**To:** Design team
**Subject:** Kick-off, factory mobile robot with a two-lane roller deck

Our assembly plants move parts in returnable containers, and people still push them to the line on carts. We want a driverless robot that brings a full container and takes the empty one away in the same stop. The plants will run about 100 new robots a year and repair them in their own workshops.

**Load and stations**
- Two containers, each 840 x 570 x 460 mm and up to 100 kg.
- Stations have two roller lanes, 773 mm between centres, with roller tops 867 mm above the floor. Containers travel with their long side along the lane.
- Both containers change over within 10 s of docking.

**Driving**
- At least 1.1 m/s fully loaded, on dry, dusty concrete with ramps of up to 5%.
- It turns on the spot in a 2.2 m aisle.
- From full speed on the level, fully loaded, it stops within 0.6 m even if power fails.
- It works an 8-hour shift, driving about half the time, and tops up its charge by itself at the plants' 48 V chargers. A flat robot must also be chargeable.
- Two people can push a dead robot out of the aisle.

**Size and mass**
- At most 2.0 m long, 1.0 m wide and 1.0 m high without containers.
- At most 450 kg empty, because the workshop hoists take 500 kg.

**Safety**
- People walk in the same aisles: ISO 3691-4 applies, including the detection of a person lying on the floor.
- EN 619 applies to the deck: gaps where a moving roller could draw fingers in against a fixed part stay under 5 mm.

**Repair**
- Battery, wheels, safety sensors and electronics are changed with the body panels in place. Service doors may be opened.
- The robot can be hoisted for work on its underside.

Layout, processes and suppliers are open.

The designer's answer:

**What the brief means in loads**

I budget 350 kg for the empty robot but size it at 400 kg, so 600 kg loaded.
- Rolling at 2%: 600 x 9.81 x 0.02 = 118 N.
- A 5% ramp: 294 N.
- Starting at 0.5 m/s²: 300 N.
- Together 712 N, or 28.5 Nm at each of two 160 mm drive wheels.

**1. Lanes lie across the robot**

Side by side along the body, two containers at the stations' pitch need 773 + 570 = 1,343 mm of width, and the limit is 1,000. Crosswise they fit a body of 1,750 x 900 mm. The clear lane width is about 642 mm. That leaves 147 mm ahead of the lanes for the console and 184 mm behind them for switches and fans.

**2. Two driven wheels at mid-length, four swivel casters**

Steered wheels at the ends would need steering drives as well. Opposite speeds on a middle axle turn the robot on the spot. The bumper's corner sweeps furthest: √(889² + 388²) = 970 mm, a circle of 1.94 m.

The casters stand 1,300 mm apart lengthwise. At the foot of a 5% ramp the floor under the middle drops 650 x 0.05 / 2 = 16 mm. Rigidly mounted drive wheels would hang in the air there, so each sits on a sprung swing arm with 18 mm of travel either way.

**3. Springs set the grip**

- Two springs per arm, 4.5 mm wire, about 7 N/mm, compressed by 56 mm: 784 N.
- They act 358 mm from the pivot and the wheel 250 mm, so each wheel is pressed down with 1,120 N.
- At a friction of 0.5 the pair pulls 1,120 N, against the 712 N needed.
- The pivot lies ahead of the wheel and 80 mm above the floor, so braking from forward travel lightens each wheel to 1,120 / (1 + 0.5 x 80 / 250) = 966 N.
- At the ramp's foot about 660 N per wheel remains. In reverse, where driving lightens the wheels, the pair then pulls about 570 N. That climbs at steady speed (412 N) but does not give the full 0.5 m/s².

The casters carry the other 370 kg or so, and 465 kg at the ramp's foot. If two diagonal ones take it all, each has about 233 kg against its 300 kg rating.

**4. Motor, reducer, brake and bearings**

- A 2.4 Nm, 3,000 rpm servo through 20:1 at 94% gives 45 Nm, against 28.5 Nm. Wheel speed is 150 rpm, or 1.26 m/s.
- The spring-applied 2.5 Nm brake holds 50 Nm at the wheel, or 625 N. That exceeds the tyre's grip of about 480 N in a stop from forward travel, so a larger brake would not shorten that stop.
- The wheel runs on a C45 axle in two 6008 bearings, so no wheel load reaches the reducer. With 1.3 kN at the wheel, the outer bearing carries 1.3 x 55.5 / 25 = 2.9 kN. At a rating of about 17 kN that is some 200 million turns, or 22,000 h of straight running.
- The arm turns on a hardened 25 mm pin in greased bronze bushes. It only rocks by 4.1 degrees, which would dent the races of a rolling bearing.

**5. One motor roller drives each lane**

Nine rollers at 100 mm pitch all lie under a container that is home. One 24 V motor roller and ribbed belts drive the other eight. Its 5 Nm at 25 mm radius gives 200 N, while a 100 kg container needs about 49 N at 5% rolling resistance. A motor in every roller would add sixteen motors and their cables for no use.

**6. A stop plate at each lane mouth**

Each plate stands 25 mm above the rollers and drops 30 mm. A lead screw holds it without power. A 100 kg container at 0.2 m/s carries 2 J, so stopping it in 4 mm peaks near 1 kN. The 10 mm guide rods should not take that, so an 8 mm backer on the frame stands 1.5 mm behind the plate. The plate stands 2 mm from the end roller; 3 mm further out, the gap would be 5 mm even at rest, and EN 619 asks for less. A container has 14 mm of play between the stops.

The robot travels only when a sensor at each plate sees it raised and the beam across each mouth is clear. The beams' sensors are screwed to strips welded into the divider. On its end caps they would come off with the caps; now each cap opens as a service door, on two screws, and the beams keep their line.

**7. The frame carries, the skin covers**

A 6 mm S235 plate on 40 x 40 x 2 tube forms the chassis. Apart from the scanners' corners it is closed, with grommets and glands, because floor dust would otherwise reach the electronics. Six posts carry two rails and three beams, and the lanes bolt to the rails. A self-supporting shell would save tube, but every door opening would weaken it. The shells, doors and lids are therefore 1.5 mm DC01 and carry only themselves, their fittings and the sideways push of a container. Eyes at the rails' ends take the hoist.

**8. The scanners look through a slot above the chassis**

Two 270-degree scanners on opposite corners see all round through a slot from 220 to 270 mm. A lower plane would see a person lying down, but the drive wheels and the low sensors along the side stand in its way. I take the higher plane and report the shortfall below.

**9. Power, safety and cables**

- A bought 48 V, 60 Ah pack slides in behind a side hatch onto a floating coupler.
- Brass contacts low on the side top it up at a dock. A rear inlet on the battery's side of the main switch charges a flat robot.
- A stop opens two contactors in series for the drives, two for the deck, and two relays in the brakes' feed. One welded contact leaves the other to act.
- A key and a small buffer battery release the brakes of a dead robot.
- One upright plate carries the electronics, power on one face and signals on the other.
- Motor leads pass through split glands, whose holes are wide enough for the plugs, and flex near the pivots, where the arms move least.

**Making, at 100 a year**

That volume does not pay for press tools or moulds.
- **Chassis and frame:** sawn tube and laser-cut plate, welded. Threads and foot holes are cut afterwards, since welding moves them.
- **Covers, brackets, lane frames:** laser-cut and bent, then powder-coated or zinc-plated. Loom trays, lane pans and fillers are pre-galvanised.
- **Axles, bearing housings, hubs, pins, bushes:** turned, with bearing seats cut in one chucking.
- **Pivot lugs:** laser-cut with stock, then milled square to the bore.
- **Charging block:** milled laminate with sawn brass bars.
- **Panes:** laser-cut acrylic.
- **Bought:** motors, reducers, bearings, tyres, casters, rollers, belts, actuators, battery, sensors and electronics.

**Assembly**

1. Weld and coat the chassis, arms and upper frame.
2. Build each drive module on the bench and screw it under the chassis; add the casters.
3. Fit the low sensors, electrical plate, battery tray and upper frame.
4. Build each lane on the bench, belts before the outer frame, and bolt it on.
5. Lay the cables, slide on the lower shells, and level the scanners.
6. Slide on the upper shells; add console, lids and divider.
7. Slide in the battery, close the doors and test every stop.

**Check against the brief**

| Target | Verdict |
|---|---|
| Two containers of 100 kg, lanes 773 apart, rollers at 867 | Met: 405 + 368 = 773 mm, roller tops drawn at 867 mm, 570 mm containers in 642 mm lanes. Even a single roller under all 100 kg would see only about 58 MPa, against 235 MPa for mild steel |
| Changeover in 10 s | Met on paper: stops 1 s down and 1 s up, 880 mm at 0.2 m/s = 4.4 s; 6.4 s in all |
| 1.1 m/s loaded, 5% ramps | Met for speed and torque: 1.26 m/s, 28.5 of 45 Nm. Grip on dust at the ramp's foot to be tested |
| Turn in 2.2 m | Met: 1.94 m, still without the low scanners asked for below |
| Stop in 0.6 m | To be tested: (966 + 118) / 600 = 1.8 m/s² gives 0.44 m, plus the brake's closing time |
| 8 h shift | To be tested: 190 W steady and 200 W for half the time is 290 W; 2,880 Wh lasts 9.9 h |
| Charging itself, and when flat | To be tested with the plants' chargers, which must fit the side contacts and the rear inlet |
| Pushed by two people | To be tested: 118 N plus the drag of the gears |
| 2.0 x 1.0 x 1.0 m | Met: 1,778 x 908 x 907 mm, before screw heads and the low scanners still to be added. Whether those fit the 46 mm left on each side has to be checked |
| 450 kg | To be weighed: 350 kg is an estimate |
| ISO 3691-4, person lying down | Missed: the scan plane is near 245 mm. The 14 mm bumpers help only at a creep, so further safety scanners must look out below 200 mm from both ends and both sides, outside the wheels and low sensors, and stop travel and turns alike. Their number, height and blind strips have to be worked out, and they may cost some length, width and running time |
| EN 619, gaps under 5 mm | Met on paper: 2 mm from stop plate to end roller, and 2 + 1.5 = 3.5 mm while a container presses a plate against its backer. The end roller can sit 0.5 mm off in its screw holes and the lane frame 0.3 mm off on its rail, which makes 4.3 mm before the backer's welding tolerance; to be gauged on each deck. Elsewhere at the lane mouths under 4 mm, and at the belts' finger guards 4 + 0.5 + 0.2 = 4.7 mm |
| Repair with panels on | Met for battery (483 mm between catches 494 mm apart), wheels (160 mm under a 163 mm arch), scanners (100 mm through a 115 mm window) and the mouth beams' sensors, which stay in place when the divider's end caps are opened. To be tested for the bumpers, whose screws are reached from below, the stop plates' sensors and the electronics, whose top row reaches 82 mm above the door opening and whose lowest lies almost wholly below it. Some units also reach 100 mm past its rear edge; if any can't be got out, the opening must grow |
| Hoisting | Met on paper for the rails: four eyes, under the lids. If two take 400 kg, 1.96 kN at 134 mm from the beam bends each rail to about 55 MPa, against 235 MPa for S235. The welds, and any slant of the slings, have to be worked out before the first lift |

The model below still has one miss, the person lying down, and I won't release it for building until that is mended.

design.py (build123d, millimetres) builds the pieces and their assembly, and ends with product, the parts list, where each made piece names the folder of its shop programs. Its other words: joins: how the copies of a body hold; cables: drawn only; order: each copy with the way it comes from, and how far; show: about six seconds of the product at work; carries: the load of its use; yearly: how many are made in a year; spec: the ratings, loads, sizes and flows of such a product; tools: tool points with their payload. Part 1 of 5:

FILE: design.py
"""Factory mobile robot with a two-lane roller deck. The front, with the screen, is at -x; the near side is at -y."""

import math
from itertools import count

from build123d import *


# ---------------------------------------------------------------- stock and fasteners
THIN, SKIN, SHEET, BRACKET, STOUT, PLATE, HEAVY = 1, 1.5, 2, 3, 4, 8, 12  # sheet and plate; STOUT takes an M4 thread
TUBE, TUBE_R, THIN_WALL, THICK_WALL = 40, 4, 2, 3  # square frame tube
CLEAR = {3: 3.4, 4: 4.5, 5: 5.5, 6: 6.6, 8: 9, 10: 11}  # ISO 273 clearance holes
CLINCH_HOLE = {4: 5.4, 5: 6.4, 6: 8.7}
RIVET_NUT = {5: (7, 12), 6: (9, 15)}  # hole, length
LEAD = 0.8  # chamfer where one machined part enters another
STUD_HOLE, STANDOFF_HOLE, PANEL_HOLE = {3: 3, 4: 4}, {3: 4.2, 5: 7.1}, 22.3  # PANEL_HOLE: IEC 60947-5-1 buttons
SIDES = ENDS = (-1, 1)  # near and far; front and rear
NEAR, FAR, FRONT, REAR = -1, 1, -1, 1

# ---------------------------------------------------------------- body
LENGTH, WIDTH, CORNER, SEAM = 1750, 900, 60, 1
END, SIDE = LENGTH / 2, WIDTH / 2
END_IN, SIDE_IN = END - SKIN, SIDE - SKIN
GROUND_GAP, SKIRT_TOP = 30, 80
SLOT_LOW, SLOT_HIGH, SLOT_DEPTH, LEDGE = 220, 270, 60, 59  # the scanners' slot round the body
LANE_EDGE, CAP_LOW, DIVIDER_TOP, WALL_TOP = 850, 846, 907, 897
LID_TOP = {FRONT: 862, REAR: 877}
LOW_SCREW_Z, HIGH_SCREW_Z = 207, 755
SIDE_SCREW_X = [284 * (k - 2.5) for k in range(6)]
END_SCREW_Y = [170 * k for k in range(-2, 3)]
SEAM_SCREW_X, SEAM_SCREW_Z = 15, (378, 511, 644)
LID_SCREW_Y, LID_SCREW_DROP, LID_FLANGE = (-329, -295, 295, 329), 45, 57
LAP_X, LAP_Z = (-25, 30), (290, 685)  # strip behind the seam
LIGHT_L, LIGHT_H, LIGHT_X, LIGHT_SIDE_Z, LIGHT_END_Z = 665, 20, 392, 717, 495
LIGHT_STUDS, LIGHT_EAR, LIGHT_DEPTH, LIGHT_PLUG = [(-200, -22), (200, -22)], 3, 12, 300
DOOR_X, DOOR_Z, DOOR_W, DOOR_H, DOOR_LAP = -380, 481, 550, 374, 30
DOOR_SCREWS = [(u, v) for u in (-260, 0, 260) for v in (-176, 176)]
HATCH_X, HATCH_W, HATCH_TOP, HATCH_PULL_Z = 360, 554, 486, 375
CATCH_DX, CATCH_Z, CATCH_PITCH, CATCH_H = 287, 325, 24, 40
RIB_X, RIB_W, RIB_HOOK, HATCH_STOP_L = 262, 24, 8, 460  # the hatch's ribs stand on the catches and hook behind the shell
PULL_W, PULL_H, PULL_CUT = 120, 66, (108, 54)
GAUGE_X, GAUGE_Z, GAUGE_CUT = 733, 822, (12, 84)
PLUG_DX, PLUG_Z, PLUG_D = 310, 826, 12
ARCH_W, ARCH_TOP, ARCH_RIM, ARCH_SCREW = 190, 163, 11, (110, 425)
RIM_SCREWS = [(e * (ARCH_W + ARCH_RIM) / 2, 97) for e in ENDS]
CORNER_SCREW_Z, CORNER_SIDE_SCREW = {FRONT: (325,), REAR: (347, 367)}, (-783, 358)  # threads for accessories at the near corners, closed by screws
SKIRT_STUD_X = (160, 480, 790)
BUMPER_L, BUMPER_H, BUMPER_DEPTH, BUMPER_SCREW_Y, BUMPER_LEAD_Y = 776, 52, 14, (-300, 0, 300), 60
SKIRT_MID = (GROUND_GAP + SKIRT_TOP) / 2
FAN_Y, FAN_Z, FAN_CUT = 180, 610, 124
VENT, VENTS = (90, 6), [(-735, 400 + 14 * k) for k in range(16)]  # the fans' air leaves through the far side, past the electrics
REAR_STOP, ANTENNA, SIDE_STOP, STOP_DISC = (300, 755), (90, 770), (130, 600), (70, 1.5)
RECESS, RECESS_DEPTH, RECESS_FLANGE = 120, 26, 16  # stop buttons, main switch and inlet lie behind the wall's face, so that the safety edge meets an obstacle first
SWITCH_Z, INLET_Z, WALL_UNIT, WALL_UNIT_HOLE, WALL_UNIT_POLES = 630, 390, (70, 70, 34), 49, (-16, 16)  # main switch and charging inlet in the rear wall
WALL_UNIT_SCREWS = [(u, v) for u in (-28, 28) for v in (-28, 28)]

# Low openings as (middle, width, top); all but the camera's stand on the skirt
READER, LINK, CHARGER = (-556, 96, 178), (-212, 94, 184), (297, 232, 180)
CAMERA_W, CAMERA_Z = 174, (90, 165)
PANE, PANE_SCREWS = (204, 88, 2), [(u, v) for u in (-95, 95) for v in (-36, 36)]
LINK_RIM, LINK_SCREW_Z, LINK_PANE_LOW = 15, (68, 186), 58
SCANNER_WINDOW_X, SCANNER_WINDOW_Z = 775, 160

# Console, measured across (u) and up its slope (v)
CONSOLE_W, CONSOLE_Z, CONSOLE_LEAN, CONSOLE_SLOPE, CHEEK = 500, 552, 10, 313, 80
PANEL_W, PANEL_V, PANEL_SCREWS = 440, (22, 300), [(u, v) for u in (-203, 203) for v in (35, 287)]
SCREEN_V, BEZEL, SCREEN_CUT, GLASS = 183, (210, 164, 8), (192, 138), (150, 90)
SCREEN_SCREWS = [(u, v) for u in (-80, 80) for v in (-75.5, 75.5)]
BUTTON_U, BUTTON_V = (-51, 0, 51), 69
STOP_UV, KEY_UV, SOCKET_UV, SOUNDER_UV = (-148, 155), (160, 203), (156, 112), (-140, 257)
BARREL, MUSHROOM = 32, 24  # how far a 22 mm device reaches behind its panel, and a stop button in front of it

# ---------------------------------------------------------------- chassis
DECK_TOP, DECK_T = 198, 6  # the plate is closed, and keeps the floor's dirt from the electrics
DECK_LOW = DECK_TOP - DECK_T
TUBE_LOW = DECK_LOW - TUBE
BAR_H, SIDE_BAR_L, END_BAR_L = 18, 1450, 704
CROSS_X, CROSS_L, LONG_Y, VENT_D = (600, 700), 660, 200, 7
LONG_L = 2 * CROSS_X[0] - TUBE
CASTER_X, CASTER_Y, CASTER_H, CASTER_D, TRAIL = 650, 300, TUBE_LOW - HEAVY, 100, 35
CASTER_HOLES, CASTER_PLATE = [(u, v) for u in (-40, 40) for v in (-52.5, 52.5)], 6  # 105 x 80 caster pattern
WAIST_FOOT, WAIST_SCREW, WAIST_OPEN = 22, 13, 153  # the waist stops WAIST_OPEN short of a scanner's corner
WAIST_SKEW = 0.6  # degrees by which the waist falls back toward a scanner, to leave it its whole 270
WAIST_L = {"long": END - SLOT_DEPTH - SEAM / 2, "short": END - WAIST_OPEN - SEAM / 2, "end": WIDTH - WAIST_OPEN - SLOT_DEPTH - SKIN}
HANGER_SET, HANGER_LOW, HANGER_FOOT, HANGER_SCREW, HANGER_W, SENSOR_DEPTH = 25, 68, 35, 23, 90, 21
HANGER_PITCH, SENSOR_SCREW_Z, SENSOR_LEAD = 60, 110, (30, 150)
STAY_X, STAY_SET = 463, 4.5  # four more hangers back the lower shells against a kick
CHARGE_HANGER_W, CHARGE_PITCH, DOCK_U = 240, 180, -67
BLOCK_U, BLOCK_Z, BLOCK, BLOCK_SCREWS, BLOCK_WASHER = 46, 116, (136, 68, 15), [(-61, 0), (61, 0)], (4.3, 9, 0.8)
CONTACT, CONTACT_PITCH, CONTACT_SUNK, CONTACT_SCREW_U = (107, 25, 16), 36, 10, 35
CONTACT_WASHER = (6.4, 18, 1.6)  # ISO 7093
TERMINAL_WINDOW, TERMINAL_WASHER = (42, 18, 4), (6.4, 14, 1.5)  # DIN 6796
CABLE_LUG_T, CABLE_LUG_BARREL = 2, (14, 0, 20)
CONTACT_ROWS = [(0, s * CONTACT_PITCH / 2) for s in SIDES]
CONTACT_HOLE, GUIDE_ROD_HOLE = (11.5, 13.5), (10, 13)  # blind threads: tapped and drilled depth
GROMMET_HOLE, GROMMET_Y, GROMMET_X = 18, 365, 785
GLAND = {"Motor gland": (32, 13), "Encoder gland": (20, 6), "Brake gland": (20, 6)}  # thread, cable; they are split, and each tapped hole passes its lead's plug
GLAND_FAR_Y, GLAND_NEAR_Y = 155, (-165, -125)  # clear of the ducts and the long tubes
ACCESS_HOLE, FLOOR_CLIP_HOLE = 22, 7  # a grease gun reaches each pivot through the first
GYRO_Y, GYRO_PITCH = -120, 56
SCANNER_SET, SCANNER_R, SCANNER_BACK, SCANNER_LOW, SCANNER_TOP, SCANNER_PLUG_Z = 68, 50, 54, 168, 268, 240
SCANNER_SCREWS, SCANNER_FEET = [(v, z) for v in (-32, 32) for z in (176, 189)], [(82, -13), (82, 13)]
SCANNER_JACKS, JACK_GAP, JACK_L = [(72, -32), (72, 32), (102, 0)], 4, 10  # three set screws level the scan plane by +-3 degrees
SCANNER_SHIFT = 10  # moved aside by this, a scanner passes out through its corner's window
SCANNER_PLUGS, SCANNER_PLUG_L = (-12, 12), 9  # supply with safety outputs; Ethernet

# ---------------------------------------------------------------- drive; along the axle, 0 is the swing arm's outer face
WHEEL_D, WHEEL_W, TRACK, RIM_D, BAND_D = 160, 50, 820, 110, 118
AXLE_Z = WHEEL_D / 2
ARM_OUT = 352
ARM_MID = ARM_OUT - HEAVY / 2
WHEEL_IN = TRACK / 2 - WHEEL_W / 2 - ARM_OUT
WHEEL_PCD, SPIGOT_D, WEB_AT, WEB = 63, 40, 60, 10
BEARING_BORE, BEARING_D, BEARING_W, BEARING_AT, BEARING_GAP = 40, 68, 15, -5, 10  # 6008
BEARING_END = BEARING_AT + 2 * BEARING_W + BEARING_GAP
SEAT_D, FLANGE_D, FLANGE_PCD, NOSE_D, NOSE_END, SEAL_BORE, SEAL_W = 76, 110, 94, 80, 47.5, 48, 8
BORE_GROOVE, SHAFT_GROOVE, RIM_GROOVE = (71, 2.65), (37.5, 1.85), (106.8, 2.7)  # DIN 472 68, DIN 471 40, DIN 5417 SP110
AXLE_START, AXLE_END, AXLE_FLANGE, SHAFT_D, SHAFT_END, RELIEF_D = -9.5, 72, (78, 10), 20, 30, 27
KEY_W, KEY_L, KEYWAY_TO = 6, 28, 12.8  # DIN 6885
RATIO, REDUCER_L, MOTOR_SIZE, MOTOR_PCD, MOTOR_PILOT, MOTOR_SHAFT = 20, 108, 80, 90, 70, 19
MOTOR_L, BRAKE_L, ENCODER_L, MOTOR_FLANGE, MOTOR_PLUG = 100, 35, 30, 10, 55
ENCODER_PLUGS, BRAKE_PLUG = (-11, 11), 18  # one channel for the drive, one for the safety controller; the brake has a lead of its own
MOTOR_PLUG_D, SIGNAL_PLUG_D = 26, 14  # M23 and M12 connectors
MOTOR_NM, MOTOR_PEAK_NM, MOTOR_RPM, GEAR_EFFICIENCY = 2.4, 7.2, 3000, 0.94
PIVOT_X, SWING, PIN_D, PIN_Y = -250, 4.1, 25, (232, 391)  # +-18 at the wheel; the foot of a 5% ramp takes 16
BOSS_D, BOSS_Y, BUSH_D, BUSH_L, BUSH_FLANGE, END_PLAY = 45, (256, 360), 32, 25, (40, 3), 0.2
BOSS_L = BOSS_Y[1] - BOSS_Y[0]
LUG_Y = (BOSS_Y[0] - BUSH_FLANGE[1] - END_PLAY, BOSS_Y[1] + BUSH_FLANGE[1] + END_PLAY)  # thrust faces; each lug is slid up to a feeler, then screwed down
LUG_T, LUG_W, LUG_FOOT, LUG_TOP = 19, (80, 56), 28, DECK_LOW - AXLE_Z
LUG_SCREW_X, LUG_HOLE, LUG_SLOT, LUG_WASHER = (-25, 25), (20, 25), (10.5, 14.5), (10.5, 20, 2)
KEEPER_Y, KEEPER_HOLES, PIN_GROOVE = LUG_Y[1] + LUG_T, [(-18, 24), (18, 24)], (19, 3.4)
SPRING_X, SPRING_PITCH, SPRING_SEAT_Z, SPRING_D, SPRING_WIRE, SPRING_COILS, SPRING_FREE = 108, 60, 86, 42, 4.5, 11, 162
SPRING_L = DECK_LOW - SPRING_SEAT_Z
SPRING_TRAVEL = round((SPRING_X - PIVOT_X) * math.sin(math.radians(SWING)), 1)
RING_D, RING_H, ROD_D, ROD_STEM = 26, 10, 28, 14
ROD_LOW = SPRING_SEAT_Z - PLATE - SPRING_TRAVEL - RING_H
ROD_L, STEM_L, ROD_HOLE = DECK_LOW - ROD_LOW, PLATE + 2 * (SPRING_TRAVEL + RING_H), (18, 22)

# ---------------------------------------------------------------- upper frame
POST_X, POST_Y, FOOT, FOOT_PITCH, DOWEL_D = (-640, 0, 640), 350, (110, 56), 80, 8
RAIL_LOW, RAIL_TOP, RAIL_L = HIGH_SCREW_Z - TUBE / 2, HIGH_SCREW_Z + TUBE / 2, 1540
RAIL_Y = SIDE_IN - TUBE / 2
LIFT_W, LIFT_Y, LIFT_TOP, LIFT_HOLE = 60, 416, 842, 22  # shackle eyes at the rails' ends, under the lids
WALL_STAY, WALL_STAY_Y, LEDGE_STANDOFF = (100, 34, 56), 380, 6  # length, foot and height; eight tie the upper shells' ledges to the posts
WALL_STAY_FACES = [(POST_X[0], REAR), (POST_X[1], FRONT), (POST_X[1], REAR), (POST_X[2], REAR)]  # the post, and its face
POST_SCREW_Z, POST_SCREW_Y, LEDGE_SCREW, STAY_SLOT = 320, (-10, 10), (20, 30), 9.5  # the slots take up 2 of the welded frame each way

# ---------------------------------------------------------------- roller deck
LANE_X, LANE_W = {FRONT: -405, REAR: 368}, 645
DIVIDER_X = (LANE_X[FRONT] + LANE_W / 2 - SKIN, LANE_X[REAR] - LANE_W / 2 + SKIN)
ROLLER_D, ROLLER_TOP, ROLLER_L, ROLLER_PITCH, ROLLER_AXLE = 50, 867, 634, 100, 14
ROLLER_Z = ROLLER_TOP - ROLLER_D / 2
IDLERS = (-4, -3, -2, -1, 1, 2, 3, 4)
HEAD_D, HEAD_L, BELT_W, BELT_T, BELT_X = 43, 32, 7, 2, (308, 296)  # ISO 9982 PJ, three ribs; ribs and grooves are left plain
GUARD_L, GUARD_GAP, GUARD_DROP, GUARD_CUT = 38, 4, 12, (24, 8)
STUB, STUB_FLATS = (12, 14), 10
FRAME_H, FRAME_FLANGE, FRAME_TOP_L, FRAME_BOLT_X = LID_TOP[FRONT] - SKIN - RAIL_TOP, 35, 800, 20
FRAME_TOP = RAIL_TOP + FRAME_H
TAB_SCREW_X, TAB_SCREW_Z = 17.5, (823, 853)
TOP_HOLE_X, TOP_HOLE_Y = 22, (-290, -110, 110, 290)
EYE_Y, EYE_Z, EYE_SLOT, EYE, EYE_PITCH, EYE_SET = (-380, 0, 380), 886, (60, 12), (32, 64, 34), 24, 3
MOUTH_EYE, MOUTH_EYE_BACK, MOUTH_EYE_PITCH, MOUTH_EYE_Z, MOUTH_EYE_HOLE, MOUTH_EYE_SET = (21, 31, 11), 4, 25.4, 884, 6, 2.5  # a beam crosses each lane's mouth outside its stop; MOUTH_EYE_SET leaves room for screw heads behind the cap
BRACE_Y, BRACE_FLANGE, BRACE_SCREW_Y, BRACE_H = 270, 32, -18, DIVIDER_TOP - SKIN - FRAME_TOP
GUIDE_T, GUIDE_SCREW_Y, GUIDE_SCREW_Z = 10, [200 * k for k in range(-2, 3)], 872
WALL_X = LANE_X[FRONT] - LANE_W / 2 - GUIDE_T + 1  # back of the front lid's wall
STOP_W, STOP_Y, STOP_TOP, STOP_STROKE = 208, 430, 892, 30  # the plate stands 2 from the end roller (EN 619: gaps under 5)
STOP_FOOT_Z, TIE_Y, TIE_W, TIE_SCREWS = 811, 350, 70, [(-12, 22), (20, 22)]
BACKER_W, BACKER_GAP, BACKER_TOP = 180, 1.5, LANE_EDGE - SHEET - 0.5  # takes a knock of 1 kN off the stop plate's guides
FILLER_GAP, FILLER_LEG, FILLER_TAB, FILLER_SCREW_Y, FILLER_SCREW_Z = 3, 16, (14, 38), 435, (822, 838)  # closes the nip between end roller and shell (EN 619: gaps under 5)
STOP_SENSOR, STOP_SENSOR_GAP, STOP_SENSOR_PITCH = (16, 18, 41), 1.2, 30  # set to a feeler, level with the edge of the raised stop plate's foot, which it sees only in the last 5 of the rise
STOP_SENSOR_X = STOP_W / 2 + STOP_SENSOR_GAP + STOP_SENSOR[0] / 2
CLIP_Y, CLIP_HOLE, CLIP_DROP = (-220, 20, 220), 6, 12
CLIPS = [(0, y) for y in CLIP_Y] + [(math.copysign(STOP_SENSOR_X, y), y) for y in CLIP_Y]
PAN_L, PAN_SCREWS = 2 * TIE_Y - TIE_W - 4, [(s * 250, 14) for s in SIDES]
GUIDE_ROD_D, GUIDE_ROD_L, GUIDE_ROD_X, BUSHING_L, BUSHING_PITCH, ACTUATOR_PITCH, ACTUATOR_L = 10, 95, 80, 55, 29, 50, 120
BOX_X, BOX, BOX_WALL, BOX_RIM, BOX_CAP = 359, (570, 840, 457), 5, 36, 80
LAP_SET, LAP_SPOTS = 25, [40 + 47 * k for k in range(8)]
HANDLE_Z, CARD_AT, CARD, TAG_AT, TAG = 355, (-26, 187), (246, 134), (-186, 310), (76, 70)

# ---------------------------------------------------------------- electrics
BATTERY, BATTERY_Z, BATTERY_EARS = (430, 350, 177), 282, (482.6, 122, 3)  # IEC 60297 19 inch, 4 U
BATTERY_SCREWS = [(u, BATTERY[2] / 2 + v) for u in (-232.5, 232.5) for v in (-50.8, 50.8)]
COUPLER, COUPLER_Z, COUPLER_SCREWS = (66, 20, 12), 40, [(-48, 0), (48, 0)]  # the pack runs home onto it
CHARGE_FUSE, CHARGE_FUSE_X, CHARGE_FUSE_POLES = (80, 30, 28), 130, (-25, 25)  # on the tray's back, behind the far hatch
TRAY_PLAY, TRAY_LIP, TRAY_BACK, TRAY_MOUTH, TRAY_FLARE = 1.5, 20, BATTERY[1] / 2 + 4, -443, (12, 58)
OUT_STOPS = [(-180, -425), (180, -425)]  # the drawn pack stops here, wholly on its tray
BEARER_Y, BEARER_L, BEARER_W, BEARER_FOOT = (-235, 100), 552, 90, 28
TRAY_SCREWS = [(u, v) for u in (-266, 266) for v in (-61, 61)]  # beside the tray, and clear of the chassis tubes
PANEL_X, PANEL_FLANGE, PANEL_SCREW_Y, PANEL_FOOT_X = (-660, 20), 32, 19, (-648, -380, 8)
DIN_H, DIN_DEPTH = 110, 90
PLUG_ROWS, PLUG_PITCH, PLUG_H, PLUG_ROOM = (42, 58, 74), 14, 8, 60  # PLUG_ROOM lies between every socket and its duct: a booted RJ45 plug of 40 comes out in it
DUCT_X, DUCT, DUCT_WALL, DUCT_HOOK, DUCT_SLOT, DUCT_SCREW_U = -330, (590, 40, 100), 2, 4, 10, (-280, 0, 280)
ROW_PITCH = DIN_H / 2 + PLUG_H + PLUG_ROOM + DUCT[1] / 2  # ducts and rows of units take turns up each face of the plate
RUN_LOW, ROW_SIGNAL, RUN_HIGH, ROW_TOP = [236 + k * ROW_PITCH for k in range(4)]  # near face
ROW_LOW, RUN_POWER, ROW_POWER, RUN_TOP = [280 + k * ROW_PITCH for k in range(4)]  # far face
RUN_FLOOR, RUN_PITCH, DUCT_PITCH = 235, 6, 4
DIN_RAILS = {"signal": (NEAR, -325, ROW_SIGNAL), "power": (FAR, -325, ROW_POWER), "deck": (FAR, -480, ROW_LOW), "cards": (NEAR, -95, ROW_TOP)}  # face of the plate, x, z
SOCKET_EDGES = {ROW_LOW: (1,), ROW_SIGNAL: (-1, 1), ROW_POWER: (-1, 1), ROW_TOP: (-1,)}  # only those that face a duct
DIN_SIZES = {"DIN rail": (600, (-290, 0, 290)), "Short DIN rail": (280, (-125, 125)), "Card rail": (130, (-55, 55))}  # length, screws
DIN_UNITS = {  # rail, places along it, width
    "Terminal row": ("signal", (-570,), 100), "Network switch": ("signal", (-490,), 54), "Radio": ("signal", (-440,), 40),
    "Safety controller": ("signal", (-336,), 160), "Brake relay": ("signal", (-190, -232), 40), "IO module": ("signal", (-102,), 130),
    "Roller card": ("cards", (-138, -102), 32), "Stop driver": ("cards", (-57,), 44),
    "Converter": ("power", (-575,), 90), "Precharge relay": ("power", (-505,), 44), "Contactor": ("power", (-316, -379, -442), 56), "Plus bar": ("power", (-253,), 56),
    "Breaker": ("power", (-190,), 54), "Minus bar": ("power", (-120,), 70), "Fuse holder": ("power", (-57,), 36),
    "Deck contactor": ("deck", (-596, -547), 45), "Fuse block": ("deck", (-480,), 80), "Brake unit": ("deck", (-390,), 90)}
COMPUTER_AT, COMPUTER, COMPUTER_SCREWS = (-480, ROW_TOP), (210, DIN_H, 84), [(u, v) for u in (-113, 113) for v in (-15, 15)]
DRIVE_X, DRIVE, DRIVE_SCREWS = (-130, -260), (100, DIN_H, 84), [(u, v) for u in (-57, 57) for v in (-15, 15)]
DRIVE_SOCKETS, DRIVE_SOCKET_H = {"Motor gland": (25, 25), "Encoder gland": (-25, 25)}, 6  # on the drive's front, toward the door
EAR = 4
BOARD_AT, BOARD, BOARD_HOLES, STANDOFF = (-260, ROW_TOP), (140, 80, 1.6), [(u, v) for u in (-64, 64) for v in (-34, 34)], 10
BOARD_CORNER, BOARD_BARS, BOARD_SUPPLY, BOARD_CAN = 2, [(18 * (k - 2.5), -30) for k in range(6)], (-42, 30), (-18, 30)
DUCT_SLOTS = [PLUG_PITCH * (k + 0.5) for k in range(-21, 21)]
LOOM_Y, LOOM_Z, LOOM_SCREWS, STRAP_AT = (-130, -35), 480, [(0, -146), (0, -164)], (760, 60)
LOOM_MID, LOOM_TRAY = sum(LOOM_Y) / 2, (670, 88, 12)
FRONT_BYPASS, REAR_BYPASS, RISER_X, DIVIDER_DROP, SLACK_X, LOOM_END = -700, 75, 30, -26, -170, 700  # where cables turn
BEND = 3.8  # a cable's bend radius in diameters


# ================================================================ features
# Each is one sketch and one extrusion or revolution in the open BuildPart. A sketch across "x" is drawn in (y, z),
# across "y" in (x, z) and across "z" in (x, y); a and b are where the feature begins and ends along that axis.
CUT = Mode.SUBTRACT


def across(axis, a, b, frame):
    low, high = sorted((a, b))
    plane = {"x": Plane.YZ.offset(low), "y": Plane.XZ.offset(-high), "z": Plane.XY.offset(low)}[axis]
    return Plane(frame * plane.location) if frame else plane, high - low


def outline(plane, corners):
    """A closed sketch; a corner (u, v, r) is rounded."""
    with BuildSketch(plane) as sketch:
        Polygon(*[c[:2] for c in corners], align=None)
        for u, v, r in (c for c in corners if len(c) > 2):
            fillet(sketch.vertices().sort_by_distance((u, v, 0))[0], r)
    return sketch.sketch


def prism(axis, a, b, corners, mode=Mode.ADD, frame=None):
    plane, depth = across(axis, a, b, frame)
    extrude(outline(plane, corners), depth, dir=plane.z_dir, mode=mode)


def slab(axis, a, b, w, h, r=0, at=((0, 0),), mode=Mode.ADD):
    plane, depth = across(axis, a, b, None)
    with BuildSketch(plane) as sketch, Locations(*at):
        RectangleRounded(w, h, r) if r else Rectangle(w, h)
    extrude(sketch.sketch, depth, dir=plane.z_dir, mode=mode)


def window(axis, a, b, w, h, r=0, at=((0, 0),)):
    slab(axis, a, b, w, h, r, at, CUT)


def boss(axis, a, b, d, at=((0, 0),), mode=Mode.ADD, frame=None):
    plane, depth = across(axis, a, b, frame)
    with BuildSketch(plane) as sketch, Locations(*at):
        Circle(d / 2)
    extrude(sketch.sketch, depth, dir=plane.z_dir, mode=mode)


def holes(axis, a, b, d, at=((0, 0),), frame=None):
    boss(axis, a, b, d, at, CUT, frame)


def turned(profile, mode=Mode.ADD):
    """The profile (radius, z), turned about z."""
    revolve(outline(Plane.XZ, profile), Axis.Z, mode=mode)


def bent(axis, a, b, line, t, radius=None, frame=None):
    """A bent strip: line is one face, with sharp corners; the metal lies t to its left (to its right if t is negative)."""
    points, inside = [Vector(*p) for p in line], radius or abs(t)
    ways = [(q - p).normalized() for p, q in zip(points, points[1:])]
    face, back = [], []
    for p, before, after in zip(points, ways[:1] + ways, ways + ways[-1:]):
        q = p + Vector(-before.Y - after.Y, before.X + after.X) * (t / (1 + before.dot(after)))
        turn = before.cross(after).Z * t
        radii = [(), ()] if abs(turn) < 1e-9 else [(inside + abs(t),), (inside,)][:: 1 if turn > 0 else -1]
        face.append((p.X, p.Y, *radii[0]))
        back.append((q.X, q.Y, *radii[1]))
    prism(axis, a, b, face + back[::-1], frame=frame)


def barbs(w, h, behind):
    """The four catches of a snap-in part, on a body w by h, behind a panel of that thickness."""
    for s in SIDES:
        for u in (-w / 4, w / 4):
            prism("x", u - w / 10, u + w / 10, [(s * (h / 2 - 1), -behind), (s * (h / 2 + 0.7), -behind), (s * (h / 2 - 1), -behind - 6)])


def circle_of(n, d, start=0):
    return [(d / 2 * math.cos(a), d / 2 * math.sin(a)) for a in (math.radians(start + 360 * k / n) for k in range(n))]


def shifted(points, u, v):
    return [(u + p, v + q) for p, q in points]


def span(a, b):
    return (a + b) / 2, abs(b - a)


# ================================================================ places
# A small part comes from its own +z, so its place also tells how it is fitted.
FLIP = Rot(0, 180, 0)


def place(origin, z, x):
    return Plane(origin, x_dir=x, z_dir=z).location


def on_side(s, x, z, out=0):
    return place((x, s * (SIDE + out), z), (0, s, 0), (-s, 0, 0))


def on_end(e, y, z, out=0):
    return place((e * (END + out), y, z), (e, 0, 0), (0, e, 0))


def on_corner(e, s, z):
    return place((e * (END - CORNER / 2), s * (SIDE - CORNER / 2), z), (e, s, 0), (-s, e, 0))


def on_console(u=0, v=0, out=0):
    return on_end(FRONT, 0, CONSOLE_Z + 0.3) * Rot(-CONSOLE_LEAN, 0, 0) * Pos(u, v, out)


def on_axle(s, along=0):
    return place((0, s * (ARM_OUT + along), AXLE_Z), (0, s, 0), (-1, 0, 0))


def on_pivot(s, y):
    return place((PIVOT_X, s * y, AXLE_Z), (0, s, 0), (-s, 0, 0))


def on_panel(s, x, z):
    return place((x, s * SHEET / 2, z), (0, s, 0), (-s, 0, 0))


def half_turn(e):
    """Nothing for the front or near one of a pair, half a turn for the other."""
    return Rot(0, 0, 90 + 90 * e)


def in_lane(e):
    """Its +x points to the divider."""
    return Pos(LANE_X[e], 0, 0) * half_turn(e)


def each(frames, points, z=0):
    return [frame * Pos(u, v, z) for frame in frames for u, v in points]


def xy(places):
    return [(p.position.X, p.position.Y) for p in places]


CORNERS = [(e, s) for e in ENDS for s in SIDES]
AXLES, LANES = [on_axle(s) for s in SIDES], [in_lane(e) for e in ENDS]
MOTOR_AT = -HEAVY - REDUCER_L
KEY_AT, KEY_SUNK = 20, 3.5
RODS = [(SPRING_X, s * ARM_MID + k * SPRING_PITCH / 2) for s in SIDES for k in ENDS]
LEVEL = [Location()]
UNDER = Rot(90, 0, 0)  # on a hanger: a screw that comes from below
CAP_X, CAP_W = span(*DIVIDER_X)
CAP_SCREWS = [(e * (CAP_W / 2 - SKIN - TAB_SCREW_X), TAB_SCREW_Z[1]) for e in ENDS]
LINK_SCREWS = [(e * (LINK[1] / 2 + 8), z) for e in ENDS for z in LINK_SCREW_Z]
BUSHING_SCREWS = [(e * GUIDE_ROD_X + k * BUSHING_PITCH / 2, 0) for e in ENDS for k in ENDS]
ACTUATOR_SCREWS = [(e * ACTUATOR_PITCH / 2, 0) for e in ENDS]
SENSOR_SCREWS = [(e * HANGER_PITCH / 2, SENSOR_SCREW_Z) for e in ENDS]
STOP_SENSOR_SCREWS = [(0, s * STOP_SENSOR_PITCH / 2) for s in SIDES]
MOUTH_EYE_X, MOUTH_EYE_SCREWS = CAP_W / 2 - 2 * SKIN - MOUTH_EYE[0] + MOUTH_EYE_BACK, [(0, k * MOUTH_EYE_PITCH / 2) for k in ENDS]
FILLER_SCREWS = [(s * FILLER_SCREW_Y, z - RAIL_TOP) for s in SIDES for z in FILLER_SCREW_Z]
EYE_SCREWS = [(TOP_HOLE_X, s * EYE_PITCH / 2) for s in SIDES]
CATCH_SCREWS = [(0, k * CATCH_PITCH / 2) for k in ENDS]


def flipped(places):
    return [p * FLIP for p in places]


def moved(places, z):
    return each(places, [(0, 0)], z)


def waist_screws(kind):
    return [(k * (WAIST_L[kind] / 2 - 50), -WAIST_SCREW) for k in (-1, 0, 1)]


def under(frames, pitch, inward, t=STOUT):
    return [f * Pos(e * pitch / 2, DECK_LOW - t, -inward) * UNDER for f in frames for e in ENDS]


def on_frame(frame, y, z, x=STOUT):
    """On a lane frame's web, away from the lane."""
    return frame * place((x, y, z), (1, 0, 0), (0, 1, 0))


AT = {}  # every copy's place, by the name of its piece


def unit_size(name):
    return (DIN_UNITS[name][2], DIN_H) if name in DIN_UNITS else {"Computer": COMPUTER, "Servo drive": DRIVE}[name][:2]


def seats(name, copy):
    """Where the plugs on a unit's edge stand, as (x, y) by (column, row). Each column faces a slot of the duct; the first is foremost."""
    middle, half = AT[name][copy].position, unit_size(name)[0] / 2 - 6
    columns = [DUCT_X + u for u in DUCT_SLOTS if abs(DUCT_X + u - middle.X) <= half]
    return {(c, r): (x, middle.Y + math.copysign(depth, middle.Y)) for c, x in enumerate(columns) for r, depth in enumerate(PLUG_ROWS)}


# chassis and casters
AT["Side bar"] = [on_side(s, 0, LOW_SCREW_Z, -SKIN) for s in SIDES]
AT["End bar"] = [on_end(e, 0, LOW_SCREW_Z, -SKIN) for e in ENDS]
AT["Cross tube"] = [Pos(e * x, 0, TUBE_LOW + TUBE / 2) * Rot(0, 0, 90) for e in ENDS for x in CROSS_X]
AT["Long tube"] = [Pos(0, s * LONG_Y, TUBE_LOW + TUBE / 2) for s in SIDES]
AT["Caster plate"] = AT["Caster fork"] = [Pos(e * CASTER_X, s * CASTER_Y, 0) for e, s in CORNERS]
AT["Caster wheels"] = [p * Pos(TRAIL, 0, CASTER_D / 2) * Rot(90, 0, 0) for p in AT["Caster fork"]]
AT["Caster pad"] = moved(AT["Caster plate"], CASTER_H)
AT["Caster screw"] = flipped(each(AT["Caster plate"], CASTER_HOLES, CASTER_H - CASTER_PLATE))
AT["Pivot lug"] = [p for s in SIDES for p in (on_pivot(s, LUG_Y[0]) * FLIP, on_pivot(s, LUG_Y[1]))]
AT["Lug washer"] = each(LEVEL, xy(each(AT["Pivot lug"], [(u, 0) for u in LUG_SCREW_X], LUG_T / 2)), DECK_TOP)
AT["Lug screw"] = moved(AT["Lug washer"], LUG_WASHER[2])
AT["Short waist"] = [half_turn(e) * Pos(-SEAM / 2, SLOT_DEPTH - SIDE, DECK_TOP) * Rot(0, 0, -WAIST_SKEW) * Pos(-WAIST_L["short"] / 2, 0) for e in ENDS]
AT["Long waist"] = [half_turn(e) * Pos((WAIST_L["long"] + SEAM) / 2, SLOT_DEPTH - SIDE, DECK_TOP) for e in ENDS]
AT["End waist"] = [half_turn(e) * Pos(SLOT_DEPTH - END, WAIST_L["end"] + WAIST_OPEN - SIDE, DECK_TOP) * Rot(0, 0, WAIST_SKEW - 90) * Pos(WAIST_L["end"] / 2, 0) for e in ENDS]
AT["Waist screw"] = [p for kind in WAIST_L for p in each(AT[kind.title() + " waist"], waist_screws(kind), SKIN)]

# drive modules
AT["Swing arm"] = [place((0, s * ARM_MID + HEAVY / 2, AXLE_Z), (0, -1, 0), (1, 0, 0)) for s in SIDES]
AT["Pivot boss"] = [on_pivot(s, BOSS_Y[0]) for s in SIDES]
AT["Grease nipple"] = [p * place((0, BOSS_D / 2, BOSS_L / 2), (0, 1, 0), (1, 0, 0)) for p in AT["Pivot boss"]]
AT["Access plug"] = each(LEVEL, xy(AT["Grease nipple"]), DECK_TOP)
AT["Spring seat"] = [Pos(SPRING_X, s * ARM_MID, SPRING_SEAT_Z) for s in SIDES]
AT["Pivot bush"] = [p for s in SIDES for p in (on_pivot(s, BOSS_Y[0]) * FLIP, on_pivot(s, BOSS_Y[1]))]
AT["Pivot pin"] = [on_pivot(s, PIN_Y[0]) for s in SIDES]
AT["Keeper"] = [on_pivot(s, KEEPER_Y) for s in SIDES]
AT["Keeper screw"] = each(AT["Keeper"], KEEPER_HOLES, BRACKET)
AT["Spring rod"] = each(LEVEL, RODS, ROD_LOW)
AT["Rod top screw"] = each(LEVEL, RODS, DECK_TOP)
AT["Spring"] = each(LEVEL, RODS, SPRING_SEAT_Z)
AT["Stop ring"] = flipped(each(LEVEL, RODS, ROD_LOW + STEM_L) + each(LEVEL, RODS, ROD_LOW + RING_H))
AT["Rod washer"] = flipped(AT["Spring rod"])
AT["Rod end screw"] = moved(AT["Rod washer"], 2)
AT["Bearing housing"] = AT["Axle"] = AT["Wheel hub"] = AXLES
AT["Bearing inner ring"] = AT["Bearing outer ring"] = [on_axle(s, z) for s in SIDES for z in (BEARING_AT, BEARING_END - BEARING_W)]
AT["Inner spacer"] = AT["Outer spacer"] = moved(AXLES, BEARING_AT + BEARING_W)
AT["Bore circlip"] = moved(AXLES, BEARING_END)
AT["Shaft circlip"] = flipped(moved(AXLES, BEARING_AT))
AT["Lip seal"] = moved(AXLES, NOSE_END - SEAL_W)
AT["Flange screw"] = each(AXLES, circle_of(6, FLANGE_PCD), HEAVY)
AT["Tyre"] = AT["Tyre band"] = moved(AXLES, WHEEL_IN)
AT["Rim circlip"] = flipped(AT["Tyre"])
AT["Wheel screw"] = each(AXLES, circle_of(6, WHEEL_PCD), WEB_AT + WEB)
AT["Hub cap"] = moved(AXLES, AXLE_END)
AT["Reducer housing"] = AT["Reducer input"] = AT["Reducer output"] = moved(AXLES, -HEAVY)
AT["Motor stator"] = AT["Motor rotor"] = moved(AXLES, MOTOR_AT)
AT["Key"] = [p * place((d / 2 - KEY_SUNK, 0, KEY_AT), (1, 0, 0), (0, 0, 1)) for shaft, d in (("Reducer output", SHAFT_D), ("Motor rotor", MOTOR_SHAFT)) for p in AT[shaft]]
AT["Motor brake"] = moved(AXLES, MOTOR_AT - MOTOR_L)
AT["Motor encoder"] = moved(AXLES, MOTOR_AT - MOTOR_L - BRAKE_L)
AT["Motor seal"] = flipped(moved(AXLES, MOTOR_AT + 0.8))
AT["Motor screw"] = flipped(each(AXLES, circle_of(4, MOTOR_PCD, 45), MOTOR_AT - MOTOR_FLANGE))

# what hangs under the chassis plate, and the scanners
AT["Arch plate"] = [on_side(s, 0, 0, -SKIN) for s in SIDES]
AT["Rim screw"] = each(AT["Arch plate"], RIM_SCREWS)
SENSOR_SEATS = [on_side(NEAR, READER[0], 0, -HANGER_SET), on_side(NEAR, LINK[0], 0, -HANGER_SET), on_end(FRONT, 0, 0, -HANGER_SET)]
AT["Hanger"] = SENSOR_SEATS + [on_side(s, e * STAY_X, 0, -STAY_SET) for e, s in CORNERS]
AT["Code reader"], AT["Data link"], AT["Camera"] = [[p] for p in SENSOR_SEATS]
AT["Charge hanger"] = [on_side(NEAR, CHARGER[0], 0, -HANGER_SET)]
AT["Dock sensor"] = each(AT["Charge hanger"], [(DOCK_U, 0)])
AT["Charge block"] = each(AT["Charge hanger"], [(BLOCK_U, BLOCK_Z)])
AT["Charge contact"] = each(AT["Charge block"], CONTACT_ROWS, BLOCK[2] - CONTACT_SUNK)
AT["Contact washer"] = flipped(each(AT["Charge contact"], [(e * CONTACT_SCREW_U, 0) for e in ENDS], CONTACT_SUNK - BLOCK[2]))
AT["Contact screw"] = moved(AT["Contact washer"], CONTACT_WASHER[2])
AT["Block washer"] = each(AT["Charge block"], BLOCK_SCREWS, BLOCK[2])
AT["Block screw"] = moved(AT["Block washer"], BLOCK_WASHER[2])
AT["Sensor screw"] = each(SENSOR_SEATS + AT["Dock sensor"], SENSOR_SCREWS, 5)
AT["Hanger screw"] = under(AT["Hanger"], HANGER_PITCH, HANGER_SCREW) + under(AT["Charge hanger"], CHARGE_PITCH, HANGER_SCREW) + under(AT["Arch plate"], 2 * ARCH_SCREW[0], SIDE_IN - ARCH_SCREW[1], BRACKET)
AT["Cable lug"] = [p * FLIP * half_turn(s) for p, s in zip(AT["Charge contact"], SIDES)]  # minus below, plus above
AT["Terminal washer"] = moved(AT["Cable lug"], CABLE_LUG_T)
AT["Terminal screw"] = moved(AT["Terminal washer"], TERMINAL_WASHER[2])
AT["Grommet"] = each(LEVEL, [(x, -GROMMET_Y) for x, _ in xy(each(SENSOR_SEATS[:2] + AT["Dock sensor"], [SENSOR_LEAD]) + each(AT["Cable lug"], [CABLE_LUG_BARREL[:2]]))]
                     + [(-GROMMET_X, -SENSOR_LEAD[0])] + [(e * GROMMET_X, -e * BUMPER_LEAD_Y) for e in ENDS], DECK_TOP)
AT["Floor clip"] = each(LEVEL, [(REAR_BYPASS, 0), (REAR_BYPASS, -240)], DECK_TOP) + [Pos(180, -GROMMET_Y, DECK_TOP) * Rot(0, 0, 90)]
AT["Scanner body"] = [half_turn(e) * Pos(SCANNER_SET - END, SCANNER_SET - SIDE, 0) * Rot(0, 0, 45) for e in ENDS]
AT["Scanner hood"] = AT["Scanner display"] = AT["Scanner bracket"] = AT["Scanner body"]
AT["Scanner screw"] = [p * place((SCANNER_BACK + STOUT, v, z), (1, 0, 0), (0, 1, 0)) for p in AT["Scanner body"] for v, z in SCANNER_SCREWS]
AT["Bracket screw"] = each(AT["Scanner body"], SCANNER_FEET, DECK_TOP + JACK_GAP + STOUT)
AT["Jack screw"] = each(AT["Scanner body"], SCANNER_JACKS, DECK_TOP + JACK_L)
AT["Earthing strap"] = each(LEVEL, [STRAP_AT])
AT["Strap screw"] = flipped(moved(AT["Earthing strap"], DECK_LOW - BRACKET))
AT["Gyro"] = [Pos(0, GYRO_Y, DECK_TOP)]
AT["Gyro screw"] = each(AT["Gyro"], [(e * GYRO_PITCH / 2, 0) for e in ENDS], EAR)

# upper frame, battery and electrical plate
AT["Foot"] = [Pos(x, s * POST_Y, DECK_TOP) for x in POST_X for s in SIDES]
AT["Post"] = [p * Pos(0, 0, (PLATE + RAIL_LOW - DECK_TOP) / 2) * Rot(0, 90, 0) for p in AT["Foot"]]
AT["Beam"] = [Pos(x, 0, HIGH_SCREW_Z) * Rot(0, 0, 90) for x in POST_X]
AT["Rail"] = [Pos(0, s * RAIL_Y, HIGH_SCREW_Z) for s in SIDES]
AT["Stop backer"] = [on_side(s, LANE_X[e], 0, STOP_Y + BACKER_GAP - SIDE) for e, s in CORNERS]
AT["Lifting lug"] = [on_end(e, s * LIFT_Y, 0, RAIL_L / 2 - END) for e, s in CORNERS]
AT["Loom hanger"] = [Pos(x, 0, 0) * half_turn(s) for s in SIDES for x in POST_X[1:]]
AT["Loom tray"] = [Pos(POST_X[2] / 2, -s * LOOM_MID, LOOM_Z) for s in SIDES]
AT["Loom nut"] = each(AT["Loom hanger"], [(0, LOOM_MID)], LOOM_Z + THIN)
AT["Loom tray screw"] = flipped(moved(AT["Loom nut"], -THIN - SHEET))
AT["Loom screw"] = flipped(each(AT["Loom hanger"], LOOM_SCREWS, RAIL_LOW - SHEET))
AT["Foot screw"] = each(AT["Foot"], [(e * FOOT_PITCH / 2, 0) for e in ENDS], PLATE)
WALL_STAY_Z = SLOT_HIGH + LEDGE_STANDOFF
STAY_PLACES = [(face, s) for face in WALL_STAY_FACES for s in SIDES]
AT["Wall stay"] = [Pos(x + e * TUBE / 2, s * WALL_STAY_Y, WALL_STAY_Z) * half_turn(-e) for (x, e), s in STAY_PLACES]
STAY_HANDS = [(stay, s * e) for stay, ((_, e), s) in zip(AT["Wall stay"], STAY_PLACES)]  # and which way is outward
AT["Post screw"] = [stay * place((SHEET, out * (POST_Y + y - WALL_STAY_Y), POST_SCREW_Z - WALL_STAY_Z), (1, 0, 0), (0, 1, 0)) for stay, out in STAY_HANDS for y in POST_SCREW_Y]
AT["Ledge screw"] = [stay * Pos(LEDGE_SCREW[0], out * LEDGE_SCREW[1], SHEET) for stay, out in STAY_HANDS]
AT["Ledge standoff"] = moved(AT["Ledge screw"], -SHEET - LEDGE_STANDOFF)
AT["Dowel"] = moved([AT["Foot"][1], AT["Foot"][4]], -DECK_T)
AT["Battery tray"] = [Pos(HATCH_X, 0, 0)]
AT["Tray bearer"] = each(AT["Battery tray"], [(0, y) for y in BEARER_Y])
AT["Tray screw"] = each(AT["Tray bearer"], TRAY_SCREWS, DECK_TOP + SHEET)
AT["Battery"] = moved(AT["Battery tray"], BATTERY_Z)
AT["Battery screw"] = each([on_side(NEAR, HATCH_X, BATTERY_Z, BATTERY[1] / 2 - SIDE)], BATTERY_SCREWS, BATTERY_EARS[2])
AT["Out-stop screw"] = each(AT["Battery"], OUT_STOPS)
AT["Battery nut"] = flipped(moved(AT["Battery screw"], -BATTERY_EARS[2] - SHEET) + moved(AT["Out-stop screw"], -SHEET))
AT["Battery coupler"] = [on_side(FAR, HATCH_X, BATTERY_Z + COUPLER_Z, TRAY_BACK + SHEET - SIDE)]
AT["Charge fuse"] = [Pos(CHARGE_FUSE_X, 0, 0) * AT["Battery coupler"][0]]
AT["Coupler screw"] = each(AT["Battery coupler"] + AT["Charge fuse"], COUPLER_SCREWS, EAR)
AT["Coupler nut"] = flipped(moved(AT["Coupler screw"], -EAR - SHEET))
AT["Panel foot screw"] = each(LEVEL, [(x, PANEL_SCREW_Y) for x in PANEL_FOOT_X], DECK_TOP + SHEET)
AT["Panel top screw"] = flipped(each(LEVEL, [(x, -PANEL_SCREW_Y) for x in POST_X[:2]], RAIL_LOW - SHEET))
*AT["DIN rail"], short_rail, card_rail = [on_panel(*rail) for rail in DIN_RAILS.values()]
AT["Short DIN rail"], AT["Card rail"] = [short_rail], [card_rail]
AT["DIN rail screw"] = [p for name, (_, screws) in DIN_SIZES.items() for p in each(AT[name], [(u, 0) for u in screws], 1)]
AT |= {name: [on_panel(DIN_RAILS[rail][0], x, DIN_RAILS[rail][2]) for x in places] for name, (rail, places, _) in DIN_UNITS.items()}
AT["Duct"] = [on_panel(s, DUCT_X, z) for s, z in ((NEAR, RUN_LOW), (NEAR, RUN_HIGH), (FAR, RUN_POWER), (FAR, RUN_TOP))]
AT["Duct screw"] = each(AT["Duct"], [(u, 0) for u in DUCT_SCREW_U], DUCT_WALL)
AT["Computer"] = [on_panel(NEAR, *COMPUTER_AT)]
AT["Servo drive"] = [on_panel(FAR, x, ROW_LOW) for x in DRIVE_X]
AT["Unit screw"] = each(AT["Computer"], COMPUTER_SCREWS, EAR) + each(AT["Servo drive"], DRIVE_SCREWS, EAR)
AT["Plate nut"] = flipped(moved(AT["DIN rail screw"], -1 - SHEET) + moved(AT["Unit screw"], -EAR - SHEET) + moved(AT["Duct screw"], -DUCT_WALL - SHEET))
AT |= {name: each(LEVEL, [(x, GLAND_FAR_Y) for x, _ in xy(each(AT["Servo drive"], [at]))], DECK_TOP) for name, at in DRIVE_SOCKETS.items()}
NEAR_LEADS = {"Encoder gland": ("Safety controller", 0), "Brake gland": ("Brake relay", 1)}  # the unit and copy whose first two columns lead to the motors
AT |= {name: AT.get(name, []) + each(LEVEL, [(seats(*unit)[k, 2][0], y) for k, y in enumerate(GLAND_NEAR_Y)], DECK_TOP) for name, unit in NEAR_LEADS.items()}
AT["Standoff"] = each([on_panel(NEAR, *BOARD_AT)], BOARD_HOLES, -SHEET)
AT["Light board"] = moved([on_panel(NEAR, *BOARD_AT)], STANDOFF - SHEET)
AT["Board screw"] = each(AT["Light board"], BOARD_HOLES, BOARD[2])

# roller deck
ROLLER_AXIS = Rot(0, 90, 0)
AT["Lane frame"] = [lane * half_turn(k) * Pos(LANE_W / 2, 0, RAIL_TOP) for lane in LANES for k in ENDS]
INNER_FRAMES, OUTER_FRAMES = AT["Lane frame"][::2], AT["Lane frame"][1::2]
AT["Lane screw"] = each(AT["Lane frame"], [(FRAME_BOLT_X, s * RAIL_Y) for s in SIDES], STOUT)
AT["Large rivet nut"] = moved(AT["Lane screw"], -STOUT)
AT["Lane tie"] = [Pos(LANE_X[e], s * TIE_Y, RAIL_TOP) * half_turn(-s) for e, s in CORNERS]
AT["Tie screw"] = [on_frame(f, s * (TIE_Y + v), z) for f in AT["Lane frame"] for s in SIDES for v, z in TIE_SCREWS]
AT["Tie nut"] = flipped(moved(AT["Tie screw"], -2 * STOUT))
AT["Lane pan"] = moved(LANES, RAIL_TOP)
AT["Cable clip"] = flipped([Pos(LANE_X[e] + x, y, RAIL_TOP) for e in ENDS for x, y in CLIPS])
AT["Pan screw"] = flipped([on_frame(f, y, z, -SKIN) for f in AT["Lane frame"] for y, z in PAN_SCREWS])
AT["Roller tube"] = AT["Roller axle"] = [lane * Pos(0, k * ROLLER_PITCH, ROLLER_Z) * ROLLER_AXIS for lane in LANES for k in IDLERS]
AT["Motor roller tube"] = AT["Roller motor"] = [lane * Pos(0, 0, ROLLER_Z) * ROLLER_AXIS for lane in LANES]
AT["Roller screw"] = [on_frame(f, k * ROLLER_PITCH, ROLLER_Z - RAIL_TOP) for f in AT["Lane frame"] for k in IDLERS]
AT["Roller nut"] = [on_frame(f, 0, ROLLER_Z - RAIL_TOP) for f in AT["Lane frame"]]

AT["Belt"] = [lane * Pos(BELT_X[k % 2], k * ROLLER_PITCH, ROLLER_Z) * ROLLER_AXIS for lane in LANES for k in range(IDLERS[0], IDLERS[-1])]
GUARD_SEATS = [((k + 0.5) * ROLLER_PITCH, ROLLER_Z - RAIL_TOP - GUARD_DROP) for k in range(IDLERS[0], IDLERS[-1])]
AT["Finger guard"] = flipped([on_frame(f, y, z, 0) for f in INNER_FRAMES for y, z in GUARD_SEATS])
AT["Stop plate"] = moved(AT["Lane tie"], STOP_FOOT_Z - RAIL_TOP)
AT["Guide rod"] = each(AT["Stop plate"], [(e * GUIDE_ROD_X, 0) for e in ENDS])
AT["Stop screw"] = each(AT["Stop plate"], [(k * GUIDE_ROD_X, 0) for k in (-1, 0, 1)], BRACKET)
AT["Linear bushing"] = flipped(each(AT["Lane tie"], [(e * GUIDE_ROD_X, 0) for e in ENDS]))
AT["Actuator case"] = AT["Actuator rod"] = flipped(AT["Lane tie"])
AT["Actuator screw"] = each(AT["Actuator case"], ACTUATOR_SCREWS + BUSHING_SCREWS, 6)
AT["Stop sensor"] = each(AT["Lane tie"], [(STOP_SENSOR_X, 0)], STOUT)
AT["Stop sensor screw"] = each(AT["Stop sensor"], STOP_SENSOR_SCREWS, 6)
AT["Left filler"] = AT["Right filler"] = LANES
AT["Filler screw"] = [on_frame(f, y, z) for f in AT["Lane frame"] for y, z in FILLER_SCREWS]
AT["Filler nut"] = flipped(moved(AT["Filler screw"], -STOUT - SHEET))
AT["Lane sensor"] = each(INNER_FRAMES, [(0, y) for y in EYE_Y], FRAME_H)
AT["Lane sensor screw"] = each(AT["Lane sensor"], EYE_SCREWS, 5)
AT["Divider brace"] = [Pos(CAP_X, s * BRACE_Y, FRAME_TOP) * half_turn(-s) for s in SIDES]
BRACE_SCREWS, BRACE_TOP_HOLES = [[(e * (CAP_W / 2 - SKIN - TOP_HOLE_X), y) for e in ENDS] for y in (BRACE_SCREW_Y, TOP_HOLE_Y[-1] - BRACE_Y)]
AT["Brace screw"] = each(AT["Divider brace"], BRACE_SCREWS, STOUT)
AT["Short spacer"] = each(OUTER_FRAMES[1:], [(TOP_HOLE_X, y) for y in TOP_HOLE_Y], FRAME_H)
AT["Lane guide"] = [Pos(WALL_X, 0, 0)]
AT["Guide screw"] = [place((WALL_X - SKIN, y, GUIDE_SCREW_Z), (-1, 0, 0), (0, 1, 0)) for y in GUIDE_SCREW_Y]

# shells and what they carry
link_skirt, *AT["Skirt"] = [Pos(0, 0, SKIRT_MID) * turn for turn in (Rot(0, 180, 0), Rot(0, 0, 180), Rot(0, 0, 0), Rot(180, 0, 0))]
AT["Link skirt"] = [link_skirt]
AT["Skirt stud"] = flipped([on_side(s, e * x, SKIRT_MID, SHEET) for e, s in CORNERS for x in SKIRT_STUD_X])
AT["Skirt nut"] = moved(AT["Skirt stud"], SHEET + SKIN)
AT["Bumper"] = [on_end(e, 0, SKIRT_MID) for e in ENDS]
AT["Bumper screw"] = flipped(each(AT["Bumper"], [(u, 0) for u in BUMPER_SCREW_Y], -SKIN))
AT["Link frame"] = [on_side(NEAR, LINK[0], 0)]
AT["Link pane"] = moved(AT["Link frame"], SHEET)
AT["Link screw"] = each(AT["Link pane"], LINK_SCREWS, PANE[2])
AT["Link nut"] = flipped(each(AT["Link frame"], LINK_SCREWS, -SKIN))
AT["Camera pane"] = [on_end(FRONT, 0, span(*CAMERA_Z)[0])]
AT["Pane screw"] = each(AT["Camera pane"], PANE_SCREWS, PANE[2])
AT["Pane nut"] = flipped(each(AT["Camera pane"], PANE_SCREWS, -SKIN))
AT["Low shell screw"] = [on_side(s, x, LOW_SCREW_Z) for s in SIDES for x in SIDE_SCREW_X] + [on_end(e, y, LOW_SCREW_Z) for e in ENDS for y in END_SCREW_Y]
AT["High shell screw"] = [on_side(s, x, HIGH_SCREW_Z) for s in SIDES for x in SIDE_SCREW_X]
AT["Small rivet nut"] = moved(AT["High shell screw"], -SKIN) + moved(AT["Panel top screw"] + AT["Loom screw"] + AT["Post screw"], -SHEET)
AT["Seam screw"] = [on_side(s, SEAM_SCREW_X, z) for s in SIDES for z in SEAM_SCREW_Z]
AT["Seam strip"] = [Pos(0, s * (SIDE_IN - STOUT / 2) - STOUT / 2, 0) for s in SIDES]
AT["Divider cap"] = [on_side(s, CAP_X, 0) for s in SIDES]
AT["Mouth strip"] = moved(AT["Divider cap"], -SKIN - MOUTH_EYE_SET - MOUTH_EYE[2])
AT["Mouth sensor"] = [cap * place((e * MOUTH_EYE_X, MOUTH_EYE_Z, -SKIN - MOUTH_EYE_SET), (0, 0, -1), (e, 0, 0)) for cap in AT["Divider cap"] for e in ENDS]
AT["Mouth screw"] = flipped(each(AT["Mouth sensor"], MOUTH_EYE_SCREWS))
AT["Tab screw"] = [on_side(s, x, z) for x, _ in xy(each(AT["Lane frame"], [(TAB_SCREW_X, 0)])) for s in SIDES for z in TAB_SCREW_Z]
AT["Lid end screw"] = [on_end(e, y, LID_TOP[e] - LID_SCREW_DROP) for e in ENDS for y in LID_SCREW_Y]
AT["Lid nut"] = flipped(moved(AT["Lid end screw"], -2 * SKIN))
SPACER_L = LID_TOP[REAR] - SKIN - FRAME_TOP
AT["Lid top screw"] = each(OUTER_FRAMES[:1], [(TOP_HOLE_X, y) for y in TOP_HOLE_Y], FRAME_H + SKIN) + moved(AT["Short spacer"], SPACER_L + SKIN) + each(AT["Divider brace"], BRACE_TOP_HOLES, BRACE_H + SKIN)
AT["Light housing"] = AT["Light lens"] = [p for e in ENDS for p in (*(on_side(s, e * LIGHT_X, LIGHT_SIDE_Z, -SKIN) for s in SIDES), on_end(e, 0, LIGHT_END_Z, -SKIN))]
AT["Light stud"] = flipped(each(AT["Light housing"], LIGHT_STUDS, SKIN))
AT["Light nut"] = moved(AT["Light stud"], SKIN + LIGHT_EAR)
AT["Door"] = [on_side(s, DOOR_X, DOOR_Z) for s in SIDES]
AT["Door screw"] = each(AT["Door"], DOOR_SCREWS, SKIN)
AT["Door nut"] = flipped(each(AT["Door"], DOOR_SCREWS, -SKIN))
AT["Hatch"] = [on_side(s, HATCH_X, 0) for s in SIDES]
AT["Hatch stop"] = each(AT["Hatch"], [(0, HATCH_TOP)], -2 * SKIN)
AT["Hatch rib"] = each(AT["Hatch"], [(e * RIB_X, 0) for e in ENDS], -SKIN - STOUT)
AT["Pull"] = moved(AT["Door"], SKIN) + each(AT["Hatch"], [(0, HATCH_PULL_Z)])
AT["Catch"] = [place((HATCH_X + e * CATCH_DX, s * SIDE_IN, CATCH_Z), (0, -s, 0), (-e, 0, 0)) for s in SIDES for e in ENDS]
AT["Catch screw"] = flipped(each(AT["Catch"], CATCH_SCREWS, -SKIN))
AT["Blanking plug"] = [on_side(s, LANE_X[e] + k * PLUG_DX, PLUG_Z) for e, s in CORNERS for k in ENDS]
AT["Charge gauge"] = [on_side(NEAR, GAUGE_X, GAUGE_Z)]
AT["Fan"] = [on_end(REAR, s * FAN_Y, FAN_Z) for s in SIDES]
AT["Antenna"] = [on_end(REAR, s * ANTENNA[0], ANTENNA[1]) for s in SIDES]
AT["Switch recess"] = [on_end(REAR, 0, z, -RECESS_DEPTH) for z in (SWITCH_Z, INLET_Z)]
AT["Main switch"], AT["Charge inlet"] = [[p] for p in moved(AT["Switch recess"], -SKIN)]
AT["Wall unit screw"] = each(AT["Main switch"] + AT["Charge inlet"], WALL_UNIT_SCREWS, SKIN)
AT["Corner screw"] = [on_corner(e, NEAR, z) for e in ENDS for z in CORNER_SCREW_Z[e]] + [on_side(NEAR, *CORNER_SIDE_SCREW)]
AT["Corner nut"] = flipped(moved(AT["Corner screw"], -SKIN))

# console
AT["Console back"] = AT["Console plate"] = [on_console()]
AT["Console screw"] = each(AT["Console plate"], PANEL_SCREWS, SKIN)
AT["Console nut"] = flipped(each(AT["Console plate"], PANEL_SCREWS, -SKIN))
AT["Screen"] = [on_console(0, SCREEN_V, SKIN)]
AT["Screen glass"] = moved(AT["Screen"], BEZEL[2] - 1.5)
AT["Screen hinge"] = each(AT["Screen"], [(e * (BEZEL[0] / 2 - 14), BEZEL[1] / 2) for e in ENDS])
AT["Screen screw"] = flipped(each(AT["Screen"], SCREEN_SCREWS, -SKIN))
BUTTONS = ("Start button", "Halt button", "Reset button")
CONSOLE_PARTS = dict(zip((*BUTTONS, "Stop collar", "Key switch", "Service socket", "Sounder"), [(u, BUTTON_V) for u in BUTTON_U] + [STOP_UV, KEY_UV, SOCKET_UV, SOUNDER_UV]))
AT |= {name: [on_console(*uv, SKIN)] for name, uv in CONSOLE_PARTS.items()}
